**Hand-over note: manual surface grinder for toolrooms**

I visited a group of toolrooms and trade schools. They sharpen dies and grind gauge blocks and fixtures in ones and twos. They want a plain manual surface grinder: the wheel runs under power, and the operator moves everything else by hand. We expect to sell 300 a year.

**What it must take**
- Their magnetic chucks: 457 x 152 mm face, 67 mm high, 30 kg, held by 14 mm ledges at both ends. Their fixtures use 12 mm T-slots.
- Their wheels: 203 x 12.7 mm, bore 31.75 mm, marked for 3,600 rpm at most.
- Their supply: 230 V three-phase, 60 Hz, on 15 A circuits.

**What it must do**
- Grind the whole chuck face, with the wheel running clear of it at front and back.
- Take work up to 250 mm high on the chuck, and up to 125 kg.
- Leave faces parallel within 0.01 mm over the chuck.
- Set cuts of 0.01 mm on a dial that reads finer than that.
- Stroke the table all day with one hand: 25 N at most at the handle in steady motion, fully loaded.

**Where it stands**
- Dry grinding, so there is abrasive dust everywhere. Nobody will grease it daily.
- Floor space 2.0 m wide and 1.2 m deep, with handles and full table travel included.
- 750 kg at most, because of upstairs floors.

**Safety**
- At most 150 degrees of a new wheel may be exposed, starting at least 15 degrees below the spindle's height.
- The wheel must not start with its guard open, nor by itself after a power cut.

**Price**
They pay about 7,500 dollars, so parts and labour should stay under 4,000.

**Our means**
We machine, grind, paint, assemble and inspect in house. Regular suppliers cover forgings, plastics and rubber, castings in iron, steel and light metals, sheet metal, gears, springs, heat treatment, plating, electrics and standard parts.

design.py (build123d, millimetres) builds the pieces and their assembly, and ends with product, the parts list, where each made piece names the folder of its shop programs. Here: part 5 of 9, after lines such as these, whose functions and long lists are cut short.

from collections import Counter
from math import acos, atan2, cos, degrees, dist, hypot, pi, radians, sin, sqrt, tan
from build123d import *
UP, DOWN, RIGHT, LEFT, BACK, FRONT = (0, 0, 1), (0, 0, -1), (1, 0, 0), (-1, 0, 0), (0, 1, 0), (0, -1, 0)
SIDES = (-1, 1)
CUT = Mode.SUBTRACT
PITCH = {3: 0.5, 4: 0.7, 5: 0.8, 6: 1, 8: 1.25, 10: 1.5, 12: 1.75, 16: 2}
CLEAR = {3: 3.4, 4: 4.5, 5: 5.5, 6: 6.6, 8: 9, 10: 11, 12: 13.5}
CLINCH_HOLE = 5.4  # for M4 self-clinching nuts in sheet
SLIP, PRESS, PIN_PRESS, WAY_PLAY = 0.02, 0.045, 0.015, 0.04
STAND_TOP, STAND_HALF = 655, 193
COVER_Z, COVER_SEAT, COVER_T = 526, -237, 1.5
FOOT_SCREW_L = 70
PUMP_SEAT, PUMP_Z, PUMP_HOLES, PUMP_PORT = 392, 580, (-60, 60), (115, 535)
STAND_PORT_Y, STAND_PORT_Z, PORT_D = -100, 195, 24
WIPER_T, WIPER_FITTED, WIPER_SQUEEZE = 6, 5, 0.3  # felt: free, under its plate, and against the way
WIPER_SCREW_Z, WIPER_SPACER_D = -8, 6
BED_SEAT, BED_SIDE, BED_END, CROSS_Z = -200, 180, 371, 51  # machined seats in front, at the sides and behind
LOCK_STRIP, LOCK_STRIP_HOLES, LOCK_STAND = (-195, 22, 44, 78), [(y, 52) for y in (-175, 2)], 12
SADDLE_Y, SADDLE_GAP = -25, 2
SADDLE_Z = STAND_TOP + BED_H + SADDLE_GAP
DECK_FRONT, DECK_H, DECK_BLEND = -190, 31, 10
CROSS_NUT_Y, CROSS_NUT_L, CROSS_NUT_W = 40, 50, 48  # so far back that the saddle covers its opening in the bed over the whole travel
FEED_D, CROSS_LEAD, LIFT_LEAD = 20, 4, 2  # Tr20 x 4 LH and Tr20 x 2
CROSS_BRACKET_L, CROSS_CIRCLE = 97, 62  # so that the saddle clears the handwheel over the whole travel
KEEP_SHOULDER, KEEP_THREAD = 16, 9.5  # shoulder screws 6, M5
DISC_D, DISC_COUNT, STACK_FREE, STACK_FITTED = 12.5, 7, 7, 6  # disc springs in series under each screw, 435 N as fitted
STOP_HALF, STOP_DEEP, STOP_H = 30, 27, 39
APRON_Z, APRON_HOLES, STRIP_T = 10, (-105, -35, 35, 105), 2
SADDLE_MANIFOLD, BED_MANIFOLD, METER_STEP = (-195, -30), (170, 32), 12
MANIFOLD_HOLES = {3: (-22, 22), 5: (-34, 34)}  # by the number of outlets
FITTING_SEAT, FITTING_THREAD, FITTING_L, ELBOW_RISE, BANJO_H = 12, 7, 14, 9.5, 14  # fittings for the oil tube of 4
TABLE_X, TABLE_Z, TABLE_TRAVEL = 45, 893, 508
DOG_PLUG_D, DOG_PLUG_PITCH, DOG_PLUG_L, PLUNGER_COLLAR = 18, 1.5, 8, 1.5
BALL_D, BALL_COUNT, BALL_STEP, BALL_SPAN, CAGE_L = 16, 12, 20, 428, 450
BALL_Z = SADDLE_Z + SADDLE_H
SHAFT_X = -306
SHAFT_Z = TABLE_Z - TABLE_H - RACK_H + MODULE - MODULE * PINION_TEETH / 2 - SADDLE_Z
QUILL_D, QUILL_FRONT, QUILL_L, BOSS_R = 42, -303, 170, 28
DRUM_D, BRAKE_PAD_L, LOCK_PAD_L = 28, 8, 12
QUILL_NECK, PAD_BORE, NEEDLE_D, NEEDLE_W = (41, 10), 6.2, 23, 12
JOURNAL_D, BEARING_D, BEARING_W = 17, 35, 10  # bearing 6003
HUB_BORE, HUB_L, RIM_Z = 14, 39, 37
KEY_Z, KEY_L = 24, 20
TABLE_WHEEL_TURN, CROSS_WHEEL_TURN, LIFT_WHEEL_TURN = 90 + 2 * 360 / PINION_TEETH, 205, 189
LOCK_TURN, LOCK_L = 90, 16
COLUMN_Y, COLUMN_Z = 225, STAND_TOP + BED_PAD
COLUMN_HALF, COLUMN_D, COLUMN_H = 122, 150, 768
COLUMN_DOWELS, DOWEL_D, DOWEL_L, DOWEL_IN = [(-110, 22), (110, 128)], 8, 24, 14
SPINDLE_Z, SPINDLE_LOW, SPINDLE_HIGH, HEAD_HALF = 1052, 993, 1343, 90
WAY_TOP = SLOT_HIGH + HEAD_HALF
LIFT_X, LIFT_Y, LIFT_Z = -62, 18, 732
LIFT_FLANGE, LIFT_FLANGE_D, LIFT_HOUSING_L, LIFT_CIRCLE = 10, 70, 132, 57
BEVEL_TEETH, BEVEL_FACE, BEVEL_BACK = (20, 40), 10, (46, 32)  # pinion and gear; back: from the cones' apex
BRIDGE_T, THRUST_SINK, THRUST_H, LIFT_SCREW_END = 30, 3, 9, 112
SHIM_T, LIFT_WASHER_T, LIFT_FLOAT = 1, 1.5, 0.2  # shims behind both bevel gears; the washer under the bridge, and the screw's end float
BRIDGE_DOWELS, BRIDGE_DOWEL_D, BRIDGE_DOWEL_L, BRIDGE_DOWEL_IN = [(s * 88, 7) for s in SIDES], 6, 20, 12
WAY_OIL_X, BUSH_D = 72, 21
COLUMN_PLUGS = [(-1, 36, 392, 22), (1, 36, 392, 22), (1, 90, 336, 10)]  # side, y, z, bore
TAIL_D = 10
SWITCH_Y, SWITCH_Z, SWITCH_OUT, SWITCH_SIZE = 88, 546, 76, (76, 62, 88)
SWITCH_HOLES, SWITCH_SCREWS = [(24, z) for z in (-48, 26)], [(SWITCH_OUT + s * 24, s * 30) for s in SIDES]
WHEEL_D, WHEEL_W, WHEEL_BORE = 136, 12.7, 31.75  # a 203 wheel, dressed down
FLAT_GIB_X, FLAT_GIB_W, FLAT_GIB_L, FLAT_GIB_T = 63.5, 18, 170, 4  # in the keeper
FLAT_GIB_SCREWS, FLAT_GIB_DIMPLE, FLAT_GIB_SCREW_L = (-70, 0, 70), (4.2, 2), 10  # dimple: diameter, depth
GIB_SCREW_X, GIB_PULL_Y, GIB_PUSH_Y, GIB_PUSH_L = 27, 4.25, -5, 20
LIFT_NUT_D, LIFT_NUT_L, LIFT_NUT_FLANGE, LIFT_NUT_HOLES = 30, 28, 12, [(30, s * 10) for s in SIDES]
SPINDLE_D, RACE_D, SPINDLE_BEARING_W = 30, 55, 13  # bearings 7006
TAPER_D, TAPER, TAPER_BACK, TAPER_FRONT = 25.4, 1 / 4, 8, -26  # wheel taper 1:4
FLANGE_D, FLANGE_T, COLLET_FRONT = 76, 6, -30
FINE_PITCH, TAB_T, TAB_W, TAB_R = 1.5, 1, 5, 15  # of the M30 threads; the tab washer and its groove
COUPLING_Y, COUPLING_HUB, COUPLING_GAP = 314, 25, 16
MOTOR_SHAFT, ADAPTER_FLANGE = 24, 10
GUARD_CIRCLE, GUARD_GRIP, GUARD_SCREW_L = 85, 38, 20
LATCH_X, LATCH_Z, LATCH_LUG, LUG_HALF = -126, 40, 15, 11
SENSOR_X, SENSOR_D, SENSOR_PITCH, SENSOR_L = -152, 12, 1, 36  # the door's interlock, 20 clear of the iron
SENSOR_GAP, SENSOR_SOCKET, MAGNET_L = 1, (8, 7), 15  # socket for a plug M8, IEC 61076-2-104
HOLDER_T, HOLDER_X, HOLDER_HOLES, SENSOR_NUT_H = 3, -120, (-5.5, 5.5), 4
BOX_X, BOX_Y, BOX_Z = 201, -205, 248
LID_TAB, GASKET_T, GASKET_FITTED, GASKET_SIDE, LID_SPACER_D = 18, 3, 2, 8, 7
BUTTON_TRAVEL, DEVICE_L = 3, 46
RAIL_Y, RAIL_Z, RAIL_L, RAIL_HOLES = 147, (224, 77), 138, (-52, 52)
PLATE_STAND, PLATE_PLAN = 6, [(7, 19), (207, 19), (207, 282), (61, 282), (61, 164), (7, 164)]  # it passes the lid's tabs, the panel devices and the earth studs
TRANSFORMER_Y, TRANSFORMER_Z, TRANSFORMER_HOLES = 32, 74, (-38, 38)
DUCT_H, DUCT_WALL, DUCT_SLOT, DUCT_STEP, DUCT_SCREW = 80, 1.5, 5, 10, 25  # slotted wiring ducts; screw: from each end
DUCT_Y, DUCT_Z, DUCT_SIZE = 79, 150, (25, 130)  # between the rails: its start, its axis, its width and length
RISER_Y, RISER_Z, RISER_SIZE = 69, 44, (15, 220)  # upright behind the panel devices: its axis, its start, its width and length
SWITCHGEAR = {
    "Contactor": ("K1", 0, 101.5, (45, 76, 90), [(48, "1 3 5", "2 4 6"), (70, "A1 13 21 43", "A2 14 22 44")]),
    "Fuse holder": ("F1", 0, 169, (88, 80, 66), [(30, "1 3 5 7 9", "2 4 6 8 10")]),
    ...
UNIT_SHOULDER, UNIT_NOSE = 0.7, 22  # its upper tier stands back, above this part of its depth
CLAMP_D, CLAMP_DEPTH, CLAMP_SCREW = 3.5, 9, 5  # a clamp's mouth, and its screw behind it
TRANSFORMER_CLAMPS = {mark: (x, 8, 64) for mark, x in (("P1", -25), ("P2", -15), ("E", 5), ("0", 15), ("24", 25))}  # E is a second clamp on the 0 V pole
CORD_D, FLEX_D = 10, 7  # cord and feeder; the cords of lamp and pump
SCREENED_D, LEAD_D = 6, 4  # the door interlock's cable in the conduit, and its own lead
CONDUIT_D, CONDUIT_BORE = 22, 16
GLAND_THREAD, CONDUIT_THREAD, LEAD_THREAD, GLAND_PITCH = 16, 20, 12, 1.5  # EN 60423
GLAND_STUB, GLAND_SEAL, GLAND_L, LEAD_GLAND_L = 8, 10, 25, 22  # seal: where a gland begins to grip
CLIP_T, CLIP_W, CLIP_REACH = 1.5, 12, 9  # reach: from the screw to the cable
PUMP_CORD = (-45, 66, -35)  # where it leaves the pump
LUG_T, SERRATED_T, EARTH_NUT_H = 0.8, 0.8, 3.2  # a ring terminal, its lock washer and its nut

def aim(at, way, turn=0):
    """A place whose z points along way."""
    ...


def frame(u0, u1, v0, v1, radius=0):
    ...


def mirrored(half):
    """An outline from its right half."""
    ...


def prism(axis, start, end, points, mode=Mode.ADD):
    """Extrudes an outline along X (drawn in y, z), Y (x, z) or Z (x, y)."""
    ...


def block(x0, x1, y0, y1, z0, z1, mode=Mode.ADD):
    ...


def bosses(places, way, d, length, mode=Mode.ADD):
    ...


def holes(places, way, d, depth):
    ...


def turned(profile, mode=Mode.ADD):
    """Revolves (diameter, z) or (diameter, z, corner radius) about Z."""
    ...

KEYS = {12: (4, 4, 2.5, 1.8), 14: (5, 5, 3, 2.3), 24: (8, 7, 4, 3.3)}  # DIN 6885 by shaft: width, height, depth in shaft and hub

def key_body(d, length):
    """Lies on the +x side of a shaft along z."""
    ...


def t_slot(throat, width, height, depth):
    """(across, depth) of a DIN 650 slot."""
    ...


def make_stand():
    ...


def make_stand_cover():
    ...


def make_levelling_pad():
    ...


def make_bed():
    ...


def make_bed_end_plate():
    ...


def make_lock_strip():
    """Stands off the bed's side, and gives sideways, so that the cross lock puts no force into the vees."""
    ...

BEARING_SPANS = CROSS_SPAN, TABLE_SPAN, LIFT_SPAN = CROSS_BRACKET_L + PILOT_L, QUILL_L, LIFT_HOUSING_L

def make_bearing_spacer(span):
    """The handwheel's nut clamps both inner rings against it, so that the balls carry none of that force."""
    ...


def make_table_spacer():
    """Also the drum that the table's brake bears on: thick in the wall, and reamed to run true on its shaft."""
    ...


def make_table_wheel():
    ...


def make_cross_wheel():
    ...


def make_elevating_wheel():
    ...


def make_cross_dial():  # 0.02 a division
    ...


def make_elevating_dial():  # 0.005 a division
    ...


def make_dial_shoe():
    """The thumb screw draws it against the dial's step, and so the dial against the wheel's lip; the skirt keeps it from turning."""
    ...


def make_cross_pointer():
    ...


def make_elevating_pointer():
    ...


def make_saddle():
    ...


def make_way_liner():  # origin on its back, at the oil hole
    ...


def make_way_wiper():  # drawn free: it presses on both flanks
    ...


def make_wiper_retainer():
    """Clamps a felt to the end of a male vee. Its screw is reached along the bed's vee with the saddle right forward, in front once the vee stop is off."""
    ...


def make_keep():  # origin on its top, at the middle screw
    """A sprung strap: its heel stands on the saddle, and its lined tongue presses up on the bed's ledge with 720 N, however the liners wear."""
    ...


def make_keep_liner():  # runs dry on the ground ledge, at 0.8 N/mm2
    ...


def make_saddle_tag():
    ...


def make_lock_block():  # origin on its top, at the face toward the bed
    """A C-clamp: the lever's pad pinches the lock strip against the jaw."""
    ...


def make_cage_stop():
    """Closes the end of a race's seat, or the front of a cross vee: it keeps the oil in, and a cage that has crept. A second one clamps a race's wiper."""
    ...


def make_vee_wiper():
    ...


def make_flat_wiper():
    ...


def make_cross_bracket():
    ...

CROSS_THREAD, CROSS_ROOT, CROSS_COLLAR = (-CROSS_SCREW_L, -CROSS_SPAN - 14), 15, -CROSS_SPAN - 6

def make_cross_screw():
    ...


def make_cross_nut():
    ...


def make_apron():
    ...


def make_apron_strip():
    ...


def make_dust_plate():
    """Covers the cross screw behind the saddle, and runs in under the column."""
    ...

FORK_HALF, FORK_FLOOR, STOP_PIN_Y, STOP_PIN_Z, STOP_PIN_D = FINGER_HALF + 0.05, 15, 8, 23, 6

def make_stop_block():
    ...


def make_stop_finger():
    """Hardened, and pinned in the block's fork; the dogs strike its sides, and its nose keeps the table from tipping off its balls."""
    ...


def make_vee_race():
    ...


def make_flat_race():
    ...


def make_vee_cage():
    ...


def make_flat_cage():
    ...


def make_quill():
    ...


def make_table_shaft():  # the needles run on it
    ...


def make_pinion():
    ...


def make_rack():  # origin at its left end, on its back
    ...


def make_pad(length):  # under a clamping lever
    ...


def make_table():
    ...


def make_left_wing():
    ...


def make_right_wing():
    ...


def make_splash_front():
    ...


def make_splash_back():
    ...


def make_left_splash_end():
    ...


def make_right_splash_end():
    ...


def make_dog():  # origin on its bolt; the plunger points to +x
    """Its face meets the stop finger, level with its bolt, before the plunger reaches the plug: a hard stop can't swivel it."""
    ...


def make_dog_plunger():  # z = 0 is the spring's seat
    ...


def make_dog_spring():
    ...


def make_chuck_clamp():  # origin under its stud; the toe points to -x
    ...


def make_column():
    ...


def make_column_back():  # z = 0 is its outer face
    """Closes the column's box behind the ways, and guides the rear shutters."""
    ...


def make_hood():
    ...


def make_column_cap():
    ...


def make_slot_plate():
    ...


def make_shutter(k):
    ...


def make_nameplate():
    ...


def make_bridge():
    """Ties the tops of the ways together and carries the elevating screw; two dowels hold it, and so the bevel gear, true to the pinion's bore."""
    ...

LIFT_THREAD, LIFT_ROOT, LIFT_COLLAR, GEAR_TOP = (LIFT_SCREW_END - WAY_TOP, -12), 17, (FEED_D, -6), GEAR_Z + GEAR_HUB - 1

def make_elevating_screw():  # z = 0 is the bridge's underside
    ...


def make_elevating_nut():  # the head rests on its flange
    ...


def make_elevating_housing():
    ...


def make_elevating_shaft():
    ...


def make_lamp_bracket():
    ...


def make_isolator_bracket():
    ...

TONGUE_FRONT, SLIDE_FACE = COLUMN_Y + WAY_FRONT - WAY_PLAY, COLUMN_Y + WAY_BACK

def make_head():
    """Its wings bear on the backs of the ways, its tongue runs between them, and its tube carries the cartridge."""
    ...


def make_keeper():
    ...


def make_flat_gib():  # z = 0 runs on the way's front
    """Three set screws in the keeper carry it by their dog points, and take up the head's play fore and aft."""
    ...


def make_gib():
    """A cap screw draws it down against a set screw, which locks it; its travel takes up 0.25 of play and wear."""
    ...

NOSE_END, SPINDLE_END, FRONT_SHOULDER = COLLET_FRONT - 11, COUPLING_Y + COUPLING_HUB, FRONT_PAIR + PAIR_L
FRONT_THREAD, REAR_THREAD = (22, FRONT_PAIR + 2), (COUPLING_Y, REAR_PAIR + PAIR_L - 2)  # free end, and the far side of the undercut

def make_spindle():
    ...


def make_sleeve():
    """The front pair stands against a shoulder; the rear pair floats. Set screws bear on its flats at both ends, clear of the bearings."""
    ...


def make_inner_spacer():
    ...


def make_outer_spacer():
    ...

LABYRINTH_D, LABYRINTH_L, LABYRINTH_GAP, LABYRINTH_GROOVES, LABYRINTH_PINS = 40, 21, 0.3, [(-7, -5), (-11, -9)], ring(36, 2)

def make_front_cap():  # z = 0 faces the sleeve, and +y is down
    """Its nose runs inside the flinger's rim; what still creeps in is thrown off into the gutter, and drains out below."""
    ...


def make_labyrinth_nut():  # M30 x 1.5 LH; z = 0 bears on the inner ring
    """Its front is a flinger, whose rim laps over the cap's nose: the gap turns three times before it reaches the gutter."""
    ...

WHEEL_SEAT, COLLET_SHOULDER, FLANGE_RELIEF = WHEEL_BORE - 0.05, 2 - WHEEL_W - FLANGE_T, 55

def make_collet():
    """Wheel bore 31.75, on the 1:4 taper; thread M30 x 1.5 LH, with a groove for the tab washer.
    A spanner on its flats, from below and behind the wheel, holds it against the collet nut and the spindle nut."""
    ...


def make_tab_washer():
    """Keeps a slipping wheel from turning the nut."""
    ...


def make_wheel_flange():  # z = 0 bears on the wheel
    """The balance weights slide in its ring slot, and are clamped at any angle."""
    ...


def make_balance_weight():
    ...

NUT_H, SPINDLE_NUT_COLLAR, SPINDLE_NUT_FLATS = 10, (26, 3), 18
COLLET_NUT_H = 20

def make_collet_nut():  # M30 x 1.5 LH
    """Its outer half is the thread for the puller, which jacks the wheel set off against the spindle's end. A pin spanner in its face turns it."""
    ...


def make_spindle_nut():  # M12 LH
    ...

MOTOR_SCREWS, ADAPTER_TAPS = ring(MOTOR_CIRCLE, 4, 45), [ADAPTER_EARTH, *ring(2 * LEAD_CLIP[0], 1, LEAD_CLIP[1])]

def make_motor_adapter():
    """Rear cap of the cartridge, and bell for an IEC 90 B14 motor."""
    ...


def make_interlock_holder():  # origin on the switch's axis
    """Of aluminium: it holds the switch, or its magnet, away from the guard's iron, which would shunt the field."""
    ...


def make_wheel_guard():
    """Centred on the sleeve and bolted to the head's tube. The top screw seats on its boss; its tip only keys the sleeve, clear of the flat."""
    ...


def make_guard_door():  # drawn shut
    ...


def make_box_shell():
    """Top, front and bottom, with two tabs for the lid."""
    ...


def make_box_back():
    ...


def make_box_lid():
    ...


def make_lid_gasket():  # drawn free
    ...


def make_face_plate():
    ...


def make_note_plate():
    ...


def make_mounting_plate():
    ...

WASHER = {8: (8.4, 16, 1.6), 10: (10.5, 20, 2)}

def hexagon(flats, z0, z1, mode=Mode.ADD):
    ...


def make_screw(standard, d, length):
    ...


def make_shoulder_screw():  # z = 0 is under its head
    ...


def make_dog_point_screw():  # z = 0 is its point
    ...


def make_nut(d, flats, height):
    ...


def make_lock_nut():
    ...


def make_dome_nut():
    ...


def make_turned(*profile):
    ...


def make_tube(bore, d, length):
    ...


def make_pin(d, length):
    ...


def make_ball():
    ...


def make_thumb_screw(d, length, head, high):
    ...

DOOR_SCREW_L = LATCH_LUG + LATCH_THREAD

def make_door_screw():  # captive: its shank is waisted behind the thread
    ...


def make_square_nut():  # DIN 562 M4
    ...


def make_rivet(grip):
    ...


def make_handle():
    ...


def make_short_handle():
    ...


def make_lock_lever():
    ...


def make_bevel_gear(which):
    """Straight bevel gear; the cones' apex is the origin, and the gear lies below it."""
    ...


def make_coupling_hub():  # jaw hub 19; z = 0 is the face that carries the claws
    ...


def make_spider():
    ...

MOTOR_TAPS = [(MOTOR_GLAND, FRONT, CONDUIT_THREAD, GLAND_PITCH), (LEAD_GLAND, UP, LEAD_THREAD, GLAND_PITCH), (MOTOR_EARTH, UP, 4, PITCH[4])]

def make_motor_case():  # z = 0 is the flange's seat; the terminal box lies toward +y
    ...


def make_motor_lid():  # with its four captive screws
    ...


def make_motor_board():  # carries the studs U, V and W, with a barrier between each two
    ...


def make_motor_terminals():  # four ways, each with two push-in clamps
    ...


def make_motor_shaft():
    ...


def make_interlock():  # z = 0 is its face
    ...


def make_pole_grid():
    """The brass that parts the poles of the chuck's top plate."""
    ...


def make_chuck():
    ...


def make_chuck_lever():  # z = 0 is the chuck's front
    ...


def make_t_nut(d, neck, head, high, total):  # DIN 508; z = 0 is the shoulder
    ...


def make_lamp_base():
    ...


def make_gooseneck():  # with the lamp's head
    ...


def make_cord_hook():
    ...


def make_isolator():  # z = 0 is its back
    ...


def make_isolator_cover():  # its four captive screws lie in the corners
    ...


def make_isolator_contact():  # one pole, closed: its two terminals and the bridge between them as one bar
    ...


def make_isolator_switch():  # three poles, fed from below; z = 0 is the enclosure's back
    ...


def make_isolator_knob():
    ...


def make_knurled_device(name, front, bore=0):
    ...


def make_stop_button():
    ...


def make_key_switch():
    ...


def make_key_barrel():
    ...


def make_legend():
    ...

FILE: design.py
def make_rail():  # EN 60715, 35 x 7.5
    with BuildPart() as rail:
        half = [(13.5, 0), (13.5, 6.5), (17.5, 6.5), (17.5, 7.5), (12.5, 7.5), (12.5, 1)]
        prism("X", -RAIL_L / 2, RAIL_L / 2, mirrored(half))
        holes([(u, 0, 0) for u in RAIL_HOLES], UP, CLEAR[4], 1)
    return rail.part


def unit_clamps(size, tiers):
    """The mouths of a rail unit's clamps, by their marks."""
    w, h, deep = size
    return {mark: ((k + 0.5) * w / len(row.split()) - w / 2, -s * (h / 2 if z < UNIT_SHOULDER * deep else UNIT_NOSE), z)
            for z, *rows in tiers for s, row in zip(SIDES, rows) for k, mark in enumerate(row.split())}


def make_rail_unit(size, tiers):
    """Switchgear that clips over the rail's flanges; z = 0 is the rail's back."""
    w, h, deep = size
    with BuildPart() as unit:
        half = [(h / 2, 3), (h / 2, UNIT_SHOULDER * deep), (UNIT_NOSE, UNIT_SHOULDER * deep), (UNIT_NOSE, deep)]
        prism("X", -w / 2, w / 2, mirrored(half))
        prism("X", -w / 2, w / 2, [(u, 3 + v) for u, v in t_slot(33.6, 35, 1, 4.5)], CUT)
        for s in SIDES:
            mouths = [at for at in unit_clamps(size, tiers).values() if s * at[1] > 0]
            holes(mouths, (0, -s, 0), CLAMP_D, CLAMP_DEPTH)
            holes([(x, y - s * CLAMP_SCREW, z + CLAMP_SCREW) for x, y, z in mouths], UP, 4, deep)
    return unit.part


def make_transformer():
    with BuildPart() as transformer:
        block(-44, 44, -25, 25, 0, 1)
        block(-32, 32, -14, 14, 1, 58)
        prism("Z", 12, 48, frame(-21, 21, -28, 28, 6))
        block(-30, 30, -8, 8, 58, 70)
        holes(TRANSFORMER_CLAMPS.values(), FRONT, CLAMP_D, CLAMP_DEPTH)
        holes([(x, y - CLAMP_SCREW, z + 3) for x, y, z in TRANSFORMER_CLAMPS.values()], UP, 4, 3)
        holes([(u, 0, 0) for u in TRANSFORMER_HOLES], UP, CLEAR[4], 1)
    return transformer.part


def make_duct(w, length, branch=0):
    """Runs along x; where another duct joins it, the fingers are broken out."""
    side = w / 2
    with BuildPart() as duct:
        prism("X", 0, length, mirrored([(side, 0), (side, DUCT_H - 2), (side + 0.5, DUCT_H - 2), (side, DUCT_H), (side - DUCT_WALL, DUCT_H), (side - DUCT_WALL, 1)]))
        with Locations((length / 2, 0, DUCT_H / 2 + 8)), GridLocations(DUCT_STEP, 0, length // DUCT_STEP, 1):
            Box(DUCT_SLOT, 2 * w, DUCT_H, mode=CUT)
        if branch:
            block(branch - DUCT_STEP, branch + DUCT_STEP, -w, 0, 8, DUCT_H, CUT)
        holes([(x, 0, 0) for x in (DUCT_SCREW, length - DUCT_SCREW)], UP, CLEAR[4], 1)
    return duct.part


def make_duct_cover(w, length):  # z = 0 is the duct's top; its lips snap over the fingers' barbs
    side = w / 2
    with BuildPart() as cover:
        prism("X", 0, length, mirrored([(side + 0.5, 0), (side + 0.5, -2), (side, -2), (side + 0.5, -3), (side + DUCT_WALL, -3), (side + DUCT_WALL, DUCT_WALL)]))
    return cover.part


def make_gland(cable, d=GLAND_THREAD, length=GLAND_L):
    """Its seal is drawn closed on the cable."""
    neck, cap = d - 0.8, d + 5.2
    with BuildPart() as gland:
        turned([(d - 5, -GLAND_STUB), (d, -GLAND_STUB), (d, 0), (neck, 0), (neck, 5.5), (cap, 5.5), (cap, length - 6), (neck, length), (cable, length), (cable, GLAND_SEAL), (d - 5, GLAND_SEAL)])
        add(make_nut(neck, d + 3, 3.5))
    return gland.part


def make_conduit_gland():
    d, body = CONDUIT_THREAD, CONDUIT_D + 4
    with BuildPart() as gland:
        turned([(CONDUIT_BORE, -GLAND_STUB, 1), (d, -GLAND_STUB), (d, 0), (body, 0), (body, GLAND_L, 1), (CONDUIT_D, GLAND_L), (CONDUIT_D, GLAND_SEAL), (CONDUIT_BORE, GLAND_SEAL)])
        add(make_nut(d, 27, 5))
    return gland.part


def clip_eye(d):
    return CLIP_REACH + d / 2, 0, CLIP_T + d / 2


def make_cable_clip(d, screw):  # origin under its screw
    reach, _, high = clip_eye(d)
    with BuildPart() as clip:
        block(-5, reach, -CLIP_W / 2, CLIP_W / 2, 0, CLIP_T)
        bosses([(reach, -CLIP_W / 2, high)], BACK, d + 2.5, CLIP_W)
        holes([(reach, -CLIP_W / 2, high)], BACK, d, CLIP_W)
        holes([(0, 0, 0)], UP, CLEAR[screw], CLIP_T)
    return clip.part


PUMP_RETURN = (70, 104, -73)


def make_oil_pump():  # origin between its screws, on its back
    with BuildPart() as pump:
        prism("Y", 0, 3, frame(-76, 76, -90, 12, 6))
        prism("Z", -90, -80, frame(-82, 82, 0, 126, 8))
        prism("Z", -210, -90, frame(-78, 78, 5, 122, 14))  # tank
        prism("Z", -80, -14, frame(-45, 74, 3, 84, 6))  # motor and timer
        bosses([(40, 104, -80)], UP, 32, 14)  # filler, with the return filter
        bosses([PUMP_RETURN], LEFT, 8, 16)
        bosses([(-64, 40, -80)], UP, 12, 16)  # outlet
        add(aim(PUMP_CORD, LEFT) * make_gland(FLEX_D))
        holes([(x, 0, 0) for x in PUMP_HOLES], BACK, CLEAR[6], 3)
    return pump.part


def outlets(count):
    return [(k - count // 2) * METER_STEP for k in range(count)]


def make_manifold(count):
    half = MANIFOLD_HOLES[count][1] + 8
    with BuildPart() as manifold:
        block(-half, half, -9, 9, 0, 16)
        bosses([(x, 9, 8) for x in outlets(count)], BACK, 9, 16)  # metering units
        bosses([(-half - 8, 0, 8)], RIGHT, 9, 2 * half + 16)
        holes([(x, 0, 0) for x in MANIFOLD_HOLES[count]], UP, CLEAR[5], 16)
    return manifold.part


def make_oil_elbow():  # M8 x 1; the tube leaves toward -y
    with BuildPart() as elbow:
        turned([(0, -5.5), (8, -5.5), (8, 0), (0, 0)])
        block(-5, 5, -5, 5, 0, 15)
        bosses([(0, -5, ELBOW_RISE)], FRONT, 9, 13)
        holes([(0, 0, -5.5)], UP, 3, 16)
        holes([(0, 0, ELBOW_RISE)], FRONT, 4, 18)
    return elbow.part


def make_banjo():  # with its sealing rings; the tube leaves toward +x
    with BuildPart() as eye:
        bosses([(0, 0, 0)], UP, 14, BANJO_H)
        bosses([(0, 0, 8)], RIGHT, 9, 18)
        holes([(0, 0, 0)], UP, 8.1, BANJO_H)
        holes([(0, 0, 5)], UP, 10.5, 6)
        holes([(0, 0, 8)], RIGHT, 4, 18)
    return eye.part


def make_banjo_bolt():  # M8 x 1; z = 0 is the eye's seat
    with BuildPart() as bolt:
        bosses([(0, 0, -6)], UP, 8, BANJO_H + 6)
        hexagon(12, BANJO_H, BANJO_H + 5)
        holes([(0, 0, -6)], UP, 4, 17)
        holes([(-4, 0, 8)], RIGHT, 2.5, 8)
    return bolt.part


def make_tube_fitting():  # M6, with its olive and nut
    with BuildPart() as fitting:
        turned([(3, -5), (6, -5), (6, 0), (7, 0), (7, FITTING_L), (4, FITTING_L), (4, 4), (3, 4)])
        for span in ((0, 4), (6, FITTING_L)):
            add(Pos(0, 0, span[0]) * make_nut(7, 8, span[1] - span[0]))
    return fitting.part


NIPPLE_L = 21


def make_hose_nipple():  # M10 x 1
    with BuildPart() as nipple:
        turned([(0, -8), (10, -8), (10, 0), (6.5, 0), (6.5, NIPPLE_L), (0, NIPPLE_L)])
        hexagon(14, 0, 5)
        holes([(0, 0, -8)], UP, 5, NIPPLE_L + 8)
    return nipple.part


if __name__ == "__main__":
    CREAM, RED, BLACK = "#d6d0b2 paint", "#5c1f28 paint", "black paint"
    IRON, SHEET, MILD, C45, BRONZE = "cast iron GJL-300", "steel DC01", "mild steel S235", "steel C45", "bronze CuSn12"
    piece, pieces = {}, {}

    def made(name, shape, material, finish, **more):
        piece[name], pieces[name] = shape, {"folder": name.lower().replace(" ", "_"), "material": material, "finish": finish, **more}
        shape.label = name

    def bought(name, shape, sold_as, finish=None, **more):
        piece[name], pieces[name] = shape, {"bought": sold_as, **({"finish": finish} if finish else {}), **more}
        shape.label = name

    def thread(male, d, pitch, start, end, **hand):
        return {"male": male, "d": d, "pitch": pitch, "from": [0, 0, start], "to": [0, 0, end], **hand}

    def bearing(name, sold_as, bore, middle, d, width):
        bought(f"{name} inner", make_turned((bore, 0, 0.5), (middle, 0), (middle, width), (bore, width, 0.5)), sold_as, "steel")
        bought(f"{name} outer", make_turned((middle + 0.1, 0), (d, 0, 0.5), (d, width, 0.5), (middle + 0.1, width)), sold_as, "steel")

    made("Stand", make_stand(), "cast iron", CREAM)
    made("Stand cover", make_stand_cover(), SHEET, CREAM)
    made("Levelling pad", make_levelling_pad(), C45, "blackened steel")
    made("Bed", make_bed(), IRON, CREAM)
    made("Bed end plate", make_bed_end_plate(), SHEET, CREAM)
    made("Lock strip", make_lock_strip(), SHEET, "blackened steel")
    made("Saddle", make_saddle(), IRON, RED)
    made("Saddle tag", make_saddle_tag(), "aluminium 5052-H32", RED)
    made("Keep", make_keep(), IRON, "cast iron")
    made("Way liner", make_way_liner(), "PTFE slideway liner", "#3f7f78 plastic")
    made("Keep liner", make_keep_liner(), "PTFE slideway liner", "#3f7f78 plastic")
    made("Way wiper", make_way_wiper(), "felt", "light grey felt")
    made("Wiper retainer", make_wiper_retainer(), SHEET, "blackened steel")
    made("Vee wiper", make_vee_wiper(), "felt", "light grey felt")
    made("Flat wiper", make_flat_wiper(), "felt", "light grey felt")
    made("Lock block", make_lock_block(), C45, "blackened steel")
    made("Cage stop", make_cage_stop(), SHEET, RED)
    made("Vee stop", make_cage_stop(), SHEET, CREAM, folder="cage_stop")
    made("Wiper plate", make_cage_stop(), SHEET, RED, folder="cage_stop")
    made("Cross spacer", make_bearing_spacer(CROSS_SPAN), MILD, "steel")
    made("Table spacer", make_table_spacer(), MILD, "steel")
    made("Elevating spacer", make_bearing_spacer(LIFT_SPAN), MILD, "steel")
    made("Cross bracket", make_cross_bracket(), "cast iron", CREAM)
    made("Cross screw", make_cross_screw(), C45, "steel", threads=[thread(True, FEED_D, CROSS_LEAD, *CROSS_THREAD, left=True)])
    made("Cross nut", make_cross_nut(), BRONZE, "bronze", threads=[{"male": False, "d": FEED_D, "pitch": CROSS_LEAD, "from": [0, -CROSS_NUT_L / 2, 0], "to": [0, CROSS_NUT_L / 2, 0], "left": True}])
    made("Cross wheel", make_cross_wheel(), "cast iron", BLACK)
    made("Table wheel", make_table_wheel(), "cast iron", BLACK)
    made("Elevating wheel", make_elevating_wheel(), "cast iron", BLACK)
    made("Cross dial", make_cross_dial(), "aluminium 6061-T6", "aluminium")
    made("Elevating dial", make_elevating_dial(), "aluminium 6061-T6", "aluminium")
    made("Dial shoe", make_dial_shoe(), MILD, "blackened steel")
    made("Cross pointer", make_cross_pointer(), C45, "zinc steel")
    made("Elevating pointer", make_elevating_pointer(), C45, "zinc steel")
    made("Apron", make_apron(), "rubber NBR", "#8790a8 rubber")
    made("Apron strip", make_apron_strip(), SHEET, "blackened steel")
    made("Dust plate", make_dust_plate(), SHEET, "blackened steel")
    made("Stop block", make_stop_block(), C45, "steel")
    made("Stop finger", make_stop_finger(), C45, "blackened steel")
    made("Vee race", make_vee_race(), "bearing steel 100Cr6", "steel")
    made("Flat race", make_flat_race(), "bearing steel 100Cr6", "steel")
    made("Vee cage", make_vee_cage(), "acetal (POM)", "white plastic")
    made("Flat cage", make_flat_cage(), "acetal (POM)", "white plastic")
    made("Quill", make_quill(), C45, "blackened steel")
    made("Table shaft", make_table_shaft(), C45, "steel")
    made("Pinion", make_pinion(), C45, "steel")
    made("Rack", make_rack(), C45, "blackened steel")
    made("Brake pad", make_pad(BRAKE_PAD_L), "brass C360", "brass")
    made("Lock pad", make_pad(LOCK_PAD_L), "brass C360", "brass")
    made("Table", make_table(), IRON, RED)
    made("Left wing", make_left_wing(), "aluminium A356", RED)
    made("Right wing", make_right_wing(), "aluminium A356", RED)
    made("Splash front", make_splash_front(), SHEET, CREAM)
    made("Splash back", make_splash_back(), SHEET, CREAM)
    made("Left splash end", make_left_splash_end(), SHEET, CREAM)
    made("Right splash end", make_right_splash_end(), SHEET, CREAM)
    made("Dog", make_dog(), C45, "steel")
    made("Dog plunger", make_dog_plunger(), C45, "steel")
    made("Dog spring", make_dog_spring(), "spring steel", "steel")
    made("Chuck clamp", make_chuck_clamp(), C45, "blackened steel")
    made("Column", make_column(), IRON, CREAM)
    made("Column back", make_column_back(), MILD, CREAM)
    made("Hood", make_hood(), "cast iron", CREAM)
    made("Column cap", make_column_cap(), "cast iron", CREAM)
    made("Slot plate", make_slot_plate(), SHEET, "blackened steel")
    SHUTTER_NAMES = [f"Shutter {letter}" for letter in "ABCDE"]
    for k, name in enumerate(SHUTTER_NAMES):
        made(name, make_shutter(k), SHEET, "blackened steel")
    made("Nameplate", make_nameplate(), "aluminium 5052-H32", RED)
    made("Bridge", make_bridge(), MILD, "steel")
    made("Elevating screw", make_elevating_screw(), C45, "steel", threads=[thread(True, FEED_D, LIFT_LEAD, *LIFT_THREAD)])
    made("Elevating nut", make_elevating_nut(), BRONZE, "bronze", threads=[thread(False, FEED_D, LIFT_LEAD, -LIFT_NUT_FLANGE, LIFT_NUT_L)])
    made("Elevating housing", make_elevating_housing(), C45, "blackened steel")
    made("Elevating shaft", make_elevating_shaft(), C45, "steel")
    made("Lamp bracket", make_lamp_bracket(), SHEET, CREAM)
    made("Isolator bracket", make_isolator_bracket(), SHEET, CREAM)
    made("Head", make_head(), IRON, CREAM)
    made("Keeper", make_keeper(), C45, "steel")
    made("Gib", make_gib(), BRONZE, "bronze")
    made("Flat gib", make_flat_gib(), BRONZE, "bronze")
    made("Spindle", make_spindle(), "alloy steel 42CrMo4", "steel", threads=[thread(True, 12, PITCH[12], NOSE_END, TAPER_FRONT, left=True), thread(True, SPINDLE_D, FINE_PITCH, *FRONT_THREAD, left=True),
                                                                              thread(True, SPINDLE_D, FINE_PITCH, *REAR_THREAD)])
    made("Sleeve", make_sleeve(), C45, "steel")
    made("Inner spacer", make_inner_spacer(), C45, "steel")
    made("Outer spacer", make_outer_spacer(), C45, "steel")
    made("Front cap", make_front_cap(), C45, "blackened steel")
    made("Labyrinth nut", make_labyrinth_nut(), C45, "blackened steel", threads=[thread(False, SPINDLE_D, FINE_PITCH, -LABYRINTH_L, 0, left=True)])
    made("Collet", make_collet(), C45, "steel", threads=[thread(True, SPINDLE_D, FINE_PITCH, COLLET_FRONT, COLLET_SHOULDER, left=True)])
    made("Tab washer", make_tab_washer(), SHEET, "blackened steel")
    made("Wheel flange", make_wheel_flange(), C45, "steel")
    made("Balance weight", make_balance_weight(), MILD, "zinc steel")
    made("Collet nut", make_collet_nut(), C45, "blackened steel", threads=[thread(False, SPINDLE_D, FINE_PITCH, 0, COLLET_NUT_H, left=True)])
    made("Spindle nut", make_spindle_nut(), C45, "steel", threads=[thread(False, 12, PITCH[12], 0, NUT_H, left=True)])
    made("Motor adapter", make_motor_adapter(), "cast iron", CREAM)
    made("Wheel guard", make_wheel_guard(), "ductile iron", CREAM)
    made("Guard door", make_guard_door(), "ductile iron", CREAM)
    made("Interlock holder", make_interlock_holder(), "aluminium 5052-H32", "aluminium")
    made("Box shell", make_box_shell(), SHEET, CREAM)
    made("Box back", make_box_back(), SHEET, CREAM)
    made("Box lid", make_box_lid(), SHEET, CREAM)
    made("Lid gasket", make_lid_gasket(), "foam", "#bdbab0 rubber")  # closed-cell NBR
    made("Face plate", make_face_plate(), "aluminium 5052-H32", "#9a9ea6 paint")
    made("Note plate", make_note_plate(), "aluminium 5052-H32", "aluminium")
    made("Mounting plate", make_mounting_plate(), "galvanised steel DX51D", "zinc steel")

    for standard, sizes in {
        "ISO4762": {"Bed bolt": (12, 100), "Column bolt": (12, 55), "Bracket screw": (6, 20), "Cross nut screw": (8, 30), "Stop screw": (8, 40), "Race screw": (4, 12),
                    "Rack screw": (5, 25), "Wing screw": (6, 20), "Manifold screw": (5, 25), "Pump screw": (6, 16), "Hood screw": (5, 20), "Bridge screw": (8, 35),
                    "Housing screw": (5, 12), "Keeper screw": (6, 16), "Gib screw": (5, 30), "Lift nut screw": (6, 25), "Front cap screw": (4, 12), "Adapter screw": (5, 25),
                    "Box bolt": (6, 20), "Shelf screw": (6, 12), "Guard screw": (8, GUARD_SCREW_L), "Guard bolt": (5, 50), "Lock block screw": (6, 45), "Back screw": (5, 12),
                    "Strip screw": (6, 25)},
        "ISO7380": {"Apron screw": (5, 12), "Dust plate screw": (5, 10), "Slot plate screw": (4, 8), "Cap screw": (6, 20), "Weight screw": (4, 8), "Lamp screw": (4, 10),
                    "Cage stop screw": (4, 16), "Wiper screw": (4, 16), "Holder screw": (4, 10), "Clip screw": (4, 8), "Pair screw": (4, 10), "Conduit screw": (5, 10), "Pointer screw": (4, 8), "Vee stop screw": (4, 8), "End plate screw": (5, 12)},
        "ISO7045": {"Cover screw": (5, 10), "Face screw": (4, 6), "Lid screw": (4, 8), "Gear screw": (4, 6), "Isolator screw": (4, 12), "Earth screw": (4, 12), "Bond screw": (4, 8)},
        "ISO4017": {"Levelling screw": (16, FOOT_SCREW_L), "Dog bolt": (8, 40), "Motor screw": (8, 20)},
        "ISO4026": {"Sleeve screw": (8, 10), "Gib set screw": (4, GIB_PUSH_L), "Quill screw": (8, 12), "Hub screw": (5, 6), "Drain plug": (16, 8),
                    "Trough plug": (8, 12), "Gallery plug": (8, 8), "Quill plug": (5, 6), "Bed plug": (12, 16)},
    }.items():
        for name, (d, length) in sizes.items():
            bought(name, make_screw(standard, d, length), f"{standard} M{d}x{length}", "zinc steel" if standard == "ISO7045" else None)
    bought("Dog plug", make_screw("ISO4026", DOG_PLUG_D, DOG_PLUG_L), f"flat point socket set screw M{DOG_PLUG_D} x {DOG_PLUG_PITCH} x {DOG_PLUG_L}", "blackened steel",
           threads=[thread(True, DOG_PLUG_D, DOG_PLUG_PITCH, 0, -DOG_PLUG_L)])
    bought("Keep screw", make_shoulder_screw(), f"shoulder screw 6 x {KEEP_SHOULDER}, thread M5, class 12.9", "blackened steel", threads=[thread(True, 5, PITCH[5], -KEEP_SHOULDER, -KEEP_SHOULDER - KEEP_THREAD)])
    bought("Keep spring", make_tube(6.2, DISC_D, STACK_FITTED), f"stack of {DISC_COUNT} disc springs DIN 2093 A {DISC_D} in series, {STACK_FREE} high when free", "blackened steel", material="spring steel")
    bought("Flat gib screw", make_dog_point_screw(), f"dog point set screw DIN 915 M6 x {FLAT_GIB_SCREW_L} with locking patch", "blackened steel", threads=[thread(True, 6, PITCH[6], FLAT_GIB_SCREW_L, 3)])
    bought("Wiper spacer", make_tube(4.3, WIPER_SPACER_D, WIPER_FITTED), f"spacer 4.3 x {WIPER_SPACER_D} x {WIPER_FITTED}", "zinc steel")
    for name, (bore, d) in {"Pinion shim": (12, 18), "Gear shim": (HUB_BORE, 26)}.items():
        bought(name, make_tube(bore + 0.1, d, SHIM_T), f"pack of shim rings {bore} x {d}, {SHIM_T} thick, in steps of 0.05", "steel", material="spring steel")
    bought("Collar washer", make_tube(JOURNAL_D + 0.1, 24, LIFT_WASHER_T), f"hardened support washer DIN 988 {JOURNAL_D} x 24 x {LIFT_WASHER_T}", "steel", material="spring steel")
    bought("Chuck stud", make_screw("ROD", 10, 60), "ROD M10x60")
    bought("Levelling nut", make_nut(16, 24, 8), "ISO4035 M16")
    bought("Chuck nut", make_nut(10, 16, 8.4), "ISO4032 M10")
    bought("Gear nut", make_lock_nut(), "ISO7040 M10")
    bought("Wheel nut", make_dome_nut(), "DIN1587 M10", "blackened steel")
    for name, d in {"Wheel washer": 10, "Gear washer": 10, "Chuck washer": 10, "Dog washer": 8}.items():
        bought(name, make_tube(*WASHER[d]), f"ISO7089 M{d}")
    bought("Chuck T-nut", make_t_nut(10, 11.7, 18, 7, 14), "T-nut DIN 508 12 M10", "blackened steel", threads=[thread(False, 10, PITCH[10], -7, 7)])
    bought("Dog T-nut", make_t_nut(8, 9.7, 15, 6, 12), "T-nut DIN 508 10 M8", "blackened steel", threads=[thread(False, 8, PITCH[8], -6, 6)])
    for name, (d, length) in {"Wheel key": (HUB_BORE, KEY_L), "Pinion key": (12, 12), "Gear key": (HUB_BORE, 12), "Coupling key": (MOTOR_SHAFT, KEY_L)}.items():
        bought(name, key_body(d, length), f"parallel key DIN 6885 A {KEYS[d][0]} x {KEYS[d][1]} x {length}", "steel")
    for name in ("Vee ball", "Flat ball"):
        bought(name, make_ball(), f"BALL {BALL_D}")
    bought("Name rivet", make_rivet(10.5), "RIVET 2x10.5")
    bought("Note rivet", make_rivet(3), "RIVET 2x3")
    bought("Tag rivet", make_turned((0, -6), (1.7, -6), (2 + 2 * PRESS, -5), (2 + 2 * PRESS, 0), (3.5, 0), (3.5, 1.2, 1.1), (0, 1.2)), "round head grooved pin ISO 8746 2 x 6", "steel")
    bought("Weight nut", make_square_nut(), "square nut DIN 562 M4", "zinc steel", threads=[thread(False, 4, PITCH[4], 0, 2.2)])
    for name, (d, length) in {"Hinge pin": (6, 30), "Limit pin": (6, 30), "Stop pin": (STOP_PIN_D, 2 * STOP_HALF), "Column dowel": (DOWEL_D, DOWEL_L), "Bridge dowel": (BRIDGE_DOWEL_D, BRIDGE_DOWEL_L)}.items():
        bought(name, make_pin(d, length), f"ISO2338 {d}x{length}")
    for name, length in {"Cross dial screw": 20, "Elevating dial screw": 25}.items():
        bought(name, make_thumb_screw(4, length, 16, 9.5), f"knurled thumb screw DIN 464 M4 x {length}", "steel", threads=[thread(True, 4, PITCH[4], 0, -length)])
    bought("Splash screw", make_thumb_screw(6, 12, 24, 15), "knurled thumb screw DIN 464 M6 x 12", "blackened steel", threads=[thread(True, 6, PITCH[6], 0, -12)])
    bought("Door screw", make_door_screw(), f"captive knurled thumb screw M6 x {DOOR_SCREW_L}", "steel", threads=[thread(True, 6, PITCH[6], -LATCH_LUG, -DOOR_SCREW_L)])
    bought("Lock lever", make_lock_lever(), f"clamping lever M8 x {LOCK_L}", "chrome", threads=[thread(True, 8, PITCH[8], 0, -LOCK_L)])
    bought("Handle", make_handle(), "machine handle DIN 39 20 M8", "chrome", threads=[thread(True, 8, PITCH[8], 0, -13)])
    bought("Short handle", make_short_handle(), "cylindrical handle 18 x 40, phenolic, with steel stud M8 x 12", "black plastic", grams=22, threads=[thread(True, 8, PITCH[8], 0, -12)])
    bearing("Feed bearing", "sealed ball bearing 6003-2RS, 17 x 35 x 10", JOURNAL_D, 22.8, BEARING_D, BEARING_W)
    bearing("Spindle bearing", "angular contact ball bearing 7006 C P4, matched for light preload, greased, 30 x 55 x 13", SPINDLE_D, 42, RACE_D, SPINDLE_BEARING_W)

    bought("Thrust bearing lower", make_tube(18, 30, 6), "thrust ball bearing 51103, 17 x 30 x 9", "steel")
    bought("Thrust bearing upper", make_tube(JOURNAL_D, 29.8, THRUST_H - 6), "thrust ball bearing 51103, 17 x 30 x 9", "steel")
    bought("Needle bearing", make_tube(JOURNAL_D + 0.04, NEEDLE_D + PRESS, NEEDLE_W), "drawn cup needle bearing HK 1712", "steel")
    bought("Screw bush", make_tube(JOURNAL_D, BUSH_D + PRESS, 25), "sintered bronze bush 17 x 21 x 25", "bronze", material="sintered bronze")
    bought("Spindle locknut", make_turned((SPINDLE_D, 0), (38, 0), (45, 2), (45, 7), (SPINDLE_D, 7)), "locknut with locking insert, M30 x 1.5", "steel", threads=[thread(False, SPINDLE_D, FINE_PITCH, 0, 7)])
    bought("Bevel pinion", make_bevel_gear(0), "bevel gear, module 1.5, 20 teeth", "steel", material=C45, threads=[{"male": False, "d": 5, "pitch": PITCH[5], "from": [-6, 0, 7 - BEVEL_BACK[0]], "to": [-12, 0, 7 - BEVEL_BACK[0]]}])
    bought("Bevel gear", make_bevel_gear(1), "bevel gear, module 1.5, 40 teeth", "steel", material=C45)
    bought("Coupling hub", make_coupling_hub(), "jaw coupling hub, size 19, bore 24", "steel", threads=[{"male": False, "d": 5, "pitch": PITCH[5], "from": [-12, 0, -COUPLING_HUB / 2], "to": [-20, 0, -COUPLING_HUB / 2]}])
    bought("Coupling spider", make_spider(), "jaw coupling spider, size 19, 98 Shore A", "red plastic", material="rubber PU")
    bought("Motor case", make_motor_case(), "three-phase motor 1.5 kW 230 V 3450 rpm, IEC 90 B14, fine balanced", CREAM, grams=14000,
           threads=[{"male": False, "d": 8, "pitch": PITCH[8], "from": [x, y, 0], "to": [x, y, 16]} for x, y in MOTOR_SCREWS]
           + [{"male": False, "d": d, "pitch": pitch, "from": at, "to": Vector(at) + Vector(inward) * (GLAND_STUB - 0.5)} for at, inward, d, pitch in MOTOR_TAPS])
    bought("Motor lid", make_motor_lid(), pieces["Motor case"]["bought"], CREAM, grams=25)
    bought("Motor board", make_motor_board(), pieces["Motor case"]["bought"], "black plastic", grams=6)
    bought("Motor stud", make_turned((0, -2), (8, -2), (8, 0), (4, 0), (4, 8), (0, 8)), pieces["Motor case"]["bought"], "brass", material="brass", grams=2, threads=[thread(True, 4, PITCH[4], 0, 8)])
    bought("Motor terminals", make_motor_terminals(), pieces["Motor case"]["bought"], "orange plastic", grams=8)
    bought("Motor shaft", make_motor_shaft(), pieces["Motor case"]["bought"], "steel", grams=630)
    bought("Grinding wheel", make_tube(WHEEL_BORE, WHEEL_D, WHEEL_W), "vitrified alumina grinding wheel with blotters, 12.7 wide, bore 31.75, dressed to 136", "#77768a paint", grams=390)
    bought("Door interlock", make_interlock(), "magnetic safety interlock switch M12 x 1 with connector M8, 4 pins, two contacts, 24 V 1 A", "red plastic", grams=25, threads=[thread(True, SENSOR_D, SENSOR_PITCH, 0, SENSOR_L)])
    bought("Interlock nut", make_nut(SENSOR_D, 17, SENSOR_NUT_H), "brass sensor locknut M12 x 1", "brass", material="brass", threads=[thread(False, SENSOR_D, SENSOR_PITCH, 0, SENSOR_NUT_H)])
    bought("Door magnet", make_screw("ISO4026", SENSOR_D, MAGNET_L), "coded actuating magnet M12 x 1", "red plastic", grams=5, threads=[thread(True, SENSOR_D, SENSOR_PITCH, 0, -MAGNET_L)])
    bought("Chuck", make_chuck(), "permanent magnetic chuck 457 x 152 x 67", "steel", grams=27800)
    bought("Pole grid", make_pole_grid(), pieces["Chuck"]["bought"], "brass", grams=1200)
    bought("Chuck lever", make_chuck_lever(), pieces["Chuck"]["bought"], "blackened steel", grams=300)
    bought("Sight glass", make_turned((0, -10), (20, -10), (20, 0), (26, 0), (26, 4, 1), (18, 4), (17, 3), (0, 3)), "oil sight glass M20 x 1.5", "brass", threads=[thread(True, 20, 1.5, 0, -10)])
    bought("Oil pump", make_oil_pump(), "timed lubricator 2 litres with return filter, 3 bar, 230 V 25 W", "#b9b6a6 plastic", grams=2900)
    bought("Oil manifold", make_manifold(3), "oil manifold with three metering units, for tube 4", "brass", grams=110)
    bought("Saddle manifold", make_manifold(5), "oil manifold with five metering units and an end plug, for tube 4", "brass", grams=160)
    bought("Cable bush", make_turned((18, -2), (PORT_D + 5, -2, 1), (PORT_D + 5, 0), (PORT_D + 0.2, 0), (PORT_D + 0.2, 20), (PORT_D - 0.6, 22), (18, 22)), f"push-in cable bush {PORT_D}", "black plastic", material="LDPE")
    bought("Tube bush", make_turned((4, -2), (TAIL_D + 4, -2, 1), (TAIL_D + 4, 0), (TAIL_D + 0.2, 0), (TAIL_D + 0.2, 6), (TAIL_D - 0.6, 7), (4, 7)), f"push-in bush {TAIL_D} for tube 4", "black plastic", material="LDPE")
    bought("Oil elbow", make_oil_elbow(), "elbow fitting M8 x 1 for tube 4", "brass", threads=[thread(True, 8, 1, 0, -5.5)])
    bought("Banjo", make_banjo(), "banjo eye 8 for tube 4, with sealing rings", "brass")
    bought("Banjo bolt", make_banjo_bolt(), "banjo bolt M8 x 1", "zinc steel", threads=[thread(True, 8, 1, 2, -6)])
    bought("Tube fitting", make_tube_fitting(), "straight compression fitting M6 taper for tube 4", "brass", threads=[thread(True, 6, PITCH[6], 0, -5)])
    bought("Hose nipple", make_hose_nipple(), "hose nipple M10 x 1 for hose 6", "brass", threads=[thread(True, 10, 1, 0, -8)])
    for name, (*_, d) in zip(("Bar plug", "Oil hole plug"), COLUMN_PLUGS[1:]):
        bought(name, make_turned((0, -12), (d - 0.6, -12), (d + 0.2, -10), (d + 0.2, 0), (d + 4, 0), (d + 3, 1.5), (0, 2)), f"blanking plug {d}", "black plastic", material="LDPE")
    bought("Lamp", make_lamp_base(), "gooseneck work lamp 230 V 20 W with transformer and switch", "#34343a plastic", grams=900)
    bought("Gooseneck", make_gooseneck(), pieces["Lamp"]["bought"], "#b5a594 plastic", grams=500)
    bought("Cord hook", make_cord_hook(), "screw hook M8 x 90 with collar", "blackened steel", threads=[thread(True, 8, PITCH[8], 0, -14)])
    bought("Mains plug", make_turned((0, 0), (16, 0), (20, 18), (42, 30), (42, 75, 3), (30, 75), (30, 92), (27, 92), (27, 75), (0, 75)), "locking plug, 3 poles and earth, 250 V 20 A, moulded onto its cord", "black plastic", grams=130)
    bought("Isolator", make_isolator(), "enclosed isolator, 3 poles, 20 A, lockable, with two cord grips", "#8d8d8a plastic", grams=100,
           threads=[{"male": False, "d": 4, "pitch": PITCH[4], "from": [x - SWITCH_OUT, z, 0], "to": [x - SWITCH_OUT, z, 10]} for x, z in SWITCH_SCREWS])
    bought("Isolator cover", make_isolator_cover(), pieces["Isolator"]["bought"], "#8d8d8a plastic", grams=50)
    bought("Isolator switch", make_isolator_switch(), pieces["Isolator"]["bought"], "dark grey plastic", grams=65)
    for name in ("Isolator contact", "Isolator earth bar"):
        bought(name, make_isolator_contact(), pieces["Isolator"]["bought"], "brass", material="brass", grams=18)
    bought("Isolator knob", make_isolator_knob(), pieces["Isolator"]["bought"], "black plastic", grams=20)
    bought("Pilot lamp", make_knurled_device("lamp", [(30, 0), (30, 6), (27, 10)]), "pilot lamp 22 mm, white, 24 V 1 W, push-in clamps", "chrome", grams=35)
    bought("Pilot lens", make_turned((0, 0), (22, 0), (22, 11, 10.5), (0, 11)), pieces["Pilot lamp"]["bought"], "white plastic", grams=3)
    bought("Start switch", make_knurled_device("start", [(30, 0), (30, 7), (27, 11)], 22), "push button 22 mm, green, one contact normally open, push-in clamps", "chrome", grams=45)
    bought("Start button", make_turned((0, BUTTON_TRAVEL - 8), (21.9, BUTTON_TRAVEL - 8), (21.9, 1, 1), (0, 1)), pieces["Start switch"]["bought"], "#12a37f plastic", grams=4)
    bought("Stop switch", make_knurled_device("stop", [(30, 0), (30, 6), (26, 8)], 18), "emergency stop 22 mm, latching, two positive-break contacts normally closed, push-in clamps", "chrome", grams=50)
    bought("Stop button", make_stop_button(), pieces["Stop switch"]["bought"], "#d42a1e plastic", grams=12)
    bought("Key switch", make_key_switch(), "key switch 22 mm, off and on, push-in clamps", "chrome", grams=80)
    bought("Key barrel", make_key_barrel(), pieces["Key switch"]["bought"], "steel", grams=5)
    bought("Key legend", make_legend(), "legend plate for a 22 mm device", "black plastic")
    bought("Device nut", make_nut(22, 27, 5), "ring nut M22 x 1 for panel devices", "black plastic", threads=[thread(False, 22, 1, 0, 5)])
    for name in ("Pilot lamp", "Start switch", "Stop switch", "Key switch"):
        pieces[name]["threads"] = [thread(True, 22, 1, 0, -16)]
    bought("Rail", make_rail(), f"DIN rail 35 x 7.5, {RAIL_L} long", "zinc steel")
    for name, (sold_as, colour, grams) in {
        "Fuse holder": ("fuse holder 10 x 38, 5 poles: 3 x 10 A aM, 2 x 2 A gG", "light grey", 300),
        "Contactor": ("contactor 9 A, coil 24 V with suppressor, auxiliary contacts 2 NO and 1 NC", "dark grey", 360),
        "Safety relay": ("two-channel safety relay for emergency stop and door switch, 24 V AC 3 VA, contacts 6 A", "yellow", 190),
        "Overload relay": ("thermal overload relay 5.5 to 8 A, for rail", "dark grey", 170),
        "Terminal block": ("terminal block, 12 ways, 2.5 mm2; ways 3, 6, 11 and 12 are earth terminals, clamped to the rail", "grey", 130),
        "Control fuse": ("fuse terminal 5 x 20, with a slow fuse of 1.25 A", "dark grey", 20),
    }.items():
        bought(name, make_rail_unit(*SWITCHGEAR[name][3:]), sold_as, f"{colour} plastic", grams=grams)
    bought("Transformer", make_transformer(), "control transformer 230 V to 24 V, 30 VA", "dark grey paint", grams=800)
    for name, (w, length), branch in (("Duct", DUCT_SIZE, 0), ("Riser duct", RISER_SIZE, DUCT_Z - RISER_Z)):
        bought(name, make_duct(w, length, branch), f"slotted wiring duct {w} x {DUCT_H}, PVC V0, {length} long", "grey plastic", material="PVC")
        bought(f"{name} cover", make_duct_cover(w, length), f"cover for wiring duct {w}, PVC V0, {length} long", "grey plastic", material="PVC")
    bought("Lock washer", make_tube(4.3, 8, SERRATED_T), "serrated lock washer DIN 6798 A 4.3", "zinc steel")
    for name in ("Earth nut", "Terminal nut"):
        bought(name, make_nut(4, 7, EARTH_NUT_H), "ISO4032 M4")
    for name, (d, screw) in {"Cable clip": (CORD_D, 4), "Flex clip": (FLEX_D, 5), "Conduit clip": (CONDUIT_D, 5), "Lead clip": (LEAD_D, 4)}.items():
        bought(name, make_cable_clip(d, screw), f"cushioned P-clip for cable {d}", "zinc steel")
    bought("Strip spacer", make_tube(6.4, 12, LOCK_STAND), f"spacer 6.4 x 12 x {LOCK_STAND}", "zinc steel")
    bought("Plate spacer", make_tube(6.4, 12, PLATE_STAND), "spacer 6.4 x 12 x 6", "zinc steel")
    bought("Lid spacer", make_tube(4.3, LID_SPACER_D, GASKET_FITTED), f"spacer 4.3 x {LID_SPACER_D} x {GASKET_FITTED}", "zinc steel")
    for name in ("Lamp nut", "Face nut", "Lid nut", "Plate nut"):
        bought(name, make_turned((4, -0.9), (CLINCH_HOLE, -0.9), (CLINCH_HOLE, 0), (7.9, 0), (7.9, 2), (4, 2)), "CLINCH M4", "zinc steel")
    bought("Conduit gland", make_conduit_gland(), f"conduit gland M{CONDUIT_THREAD} x {GLAND_PITCH}, for corrugated conduit of bore {CONDUIT_BORE}", "black plastic", threads=[thread(True, CONDUIT_THREAD, GLAND_PITCH, 0, -GLAND_STUB)])
    for name, d in (("Gland", CORD_D), ("Flex gland", FLEX_D)):
        bought(name, make_gland(d), f"GLAND M{GLAND_THREAD}", "black plastic")
    bought("Lead gland", make_gland(LEAD_D, LEAD_THREAD, LEAD_GLAND_L), f"GLAND M{LEAD_THREAD}", "black plastic")
    for name, d in (("Gland nut", GLAND_THREAD), ("Conduit nut", CONDUIT_THREAD)):
        bought(name, make_nut(d, d + 6, 4), f"gland locknut M{d} x {GLAND_PITCH}", "black plastic", threads=[thread(False, d, GLAND_PITCH, 0, 4)])

    # Where the modules and shafts lie
    bed = Pos(0, 0, STAND_TOP)
    saddle = Pos(0, SADDLE_Y, SADDLE_Z)
    table = Pos(TABLE_X, SADDLE_Y, TABLE_Z)
    cages = Pos(TABLE_X / 2, SADDLE_Y, BALL_Z)
    column = Pos(0, COLUMN_Y, COLUMN_Z)
    head = Pos(0, 0, SPINDLE_Z)
    box = Pos(BOX_X, BOX_Y, BOX_Z)
    flip = Rot(180, 0, 0)
    cover = aim((0, COVER_SEAT, COVER_Z), FRONT)
    apron = saddle * aim((0, DECK_FRONT, APRON_Z), FRONT)
    cross_bracket = bed * aim((0, BED_SEAT - CROSS_BRACKET_L, CROSS_Z), FRONT)
    quill = saddle * aim((SHAFT_X, QUILL_FRONT, SHAFT_Z), FRONT)
    lift_housing = column * aim((COLUMN_HALF + LIFT_FLANGE, LIFT_Y, LIFT_Z), RIGHT)
    cross_shaft, table_shaft, lift_shaft = shafts = [cross_bracket * Rot(0, 0, CROSS_WHEEL_TURN), quill * Rot(0, 0, TABLE_WHEEL_TURN), lift_housing * Rot(0, 0, LIFT_WHEEL_TURN)]
    feed_bearings = [shaft * Pos(0, 0, -z) for shaft, length in zip(shafts, BEARING_SPANS) for z in (length, BEARING_W)]
    bridge = column * Pos(0, 0, WAY_TOP)
    lift_screw = bridge * Pos(LIFT_X, LIFT_Y, 0)
    lift_nut = head * Pos(LIFT_X, COLUMN_Y + LIFT_Y, -HEAD_HALF)
    keeper = head * aim((0, TONGUE_FRONT, 0), FRONT)
    flat_gibs = [keeper * Pos(s * FLAT_GIB_X, 0, -WAY_PLAY) for s in SIDES]
    spindle = head * aim((0, 0, 0), BACK)
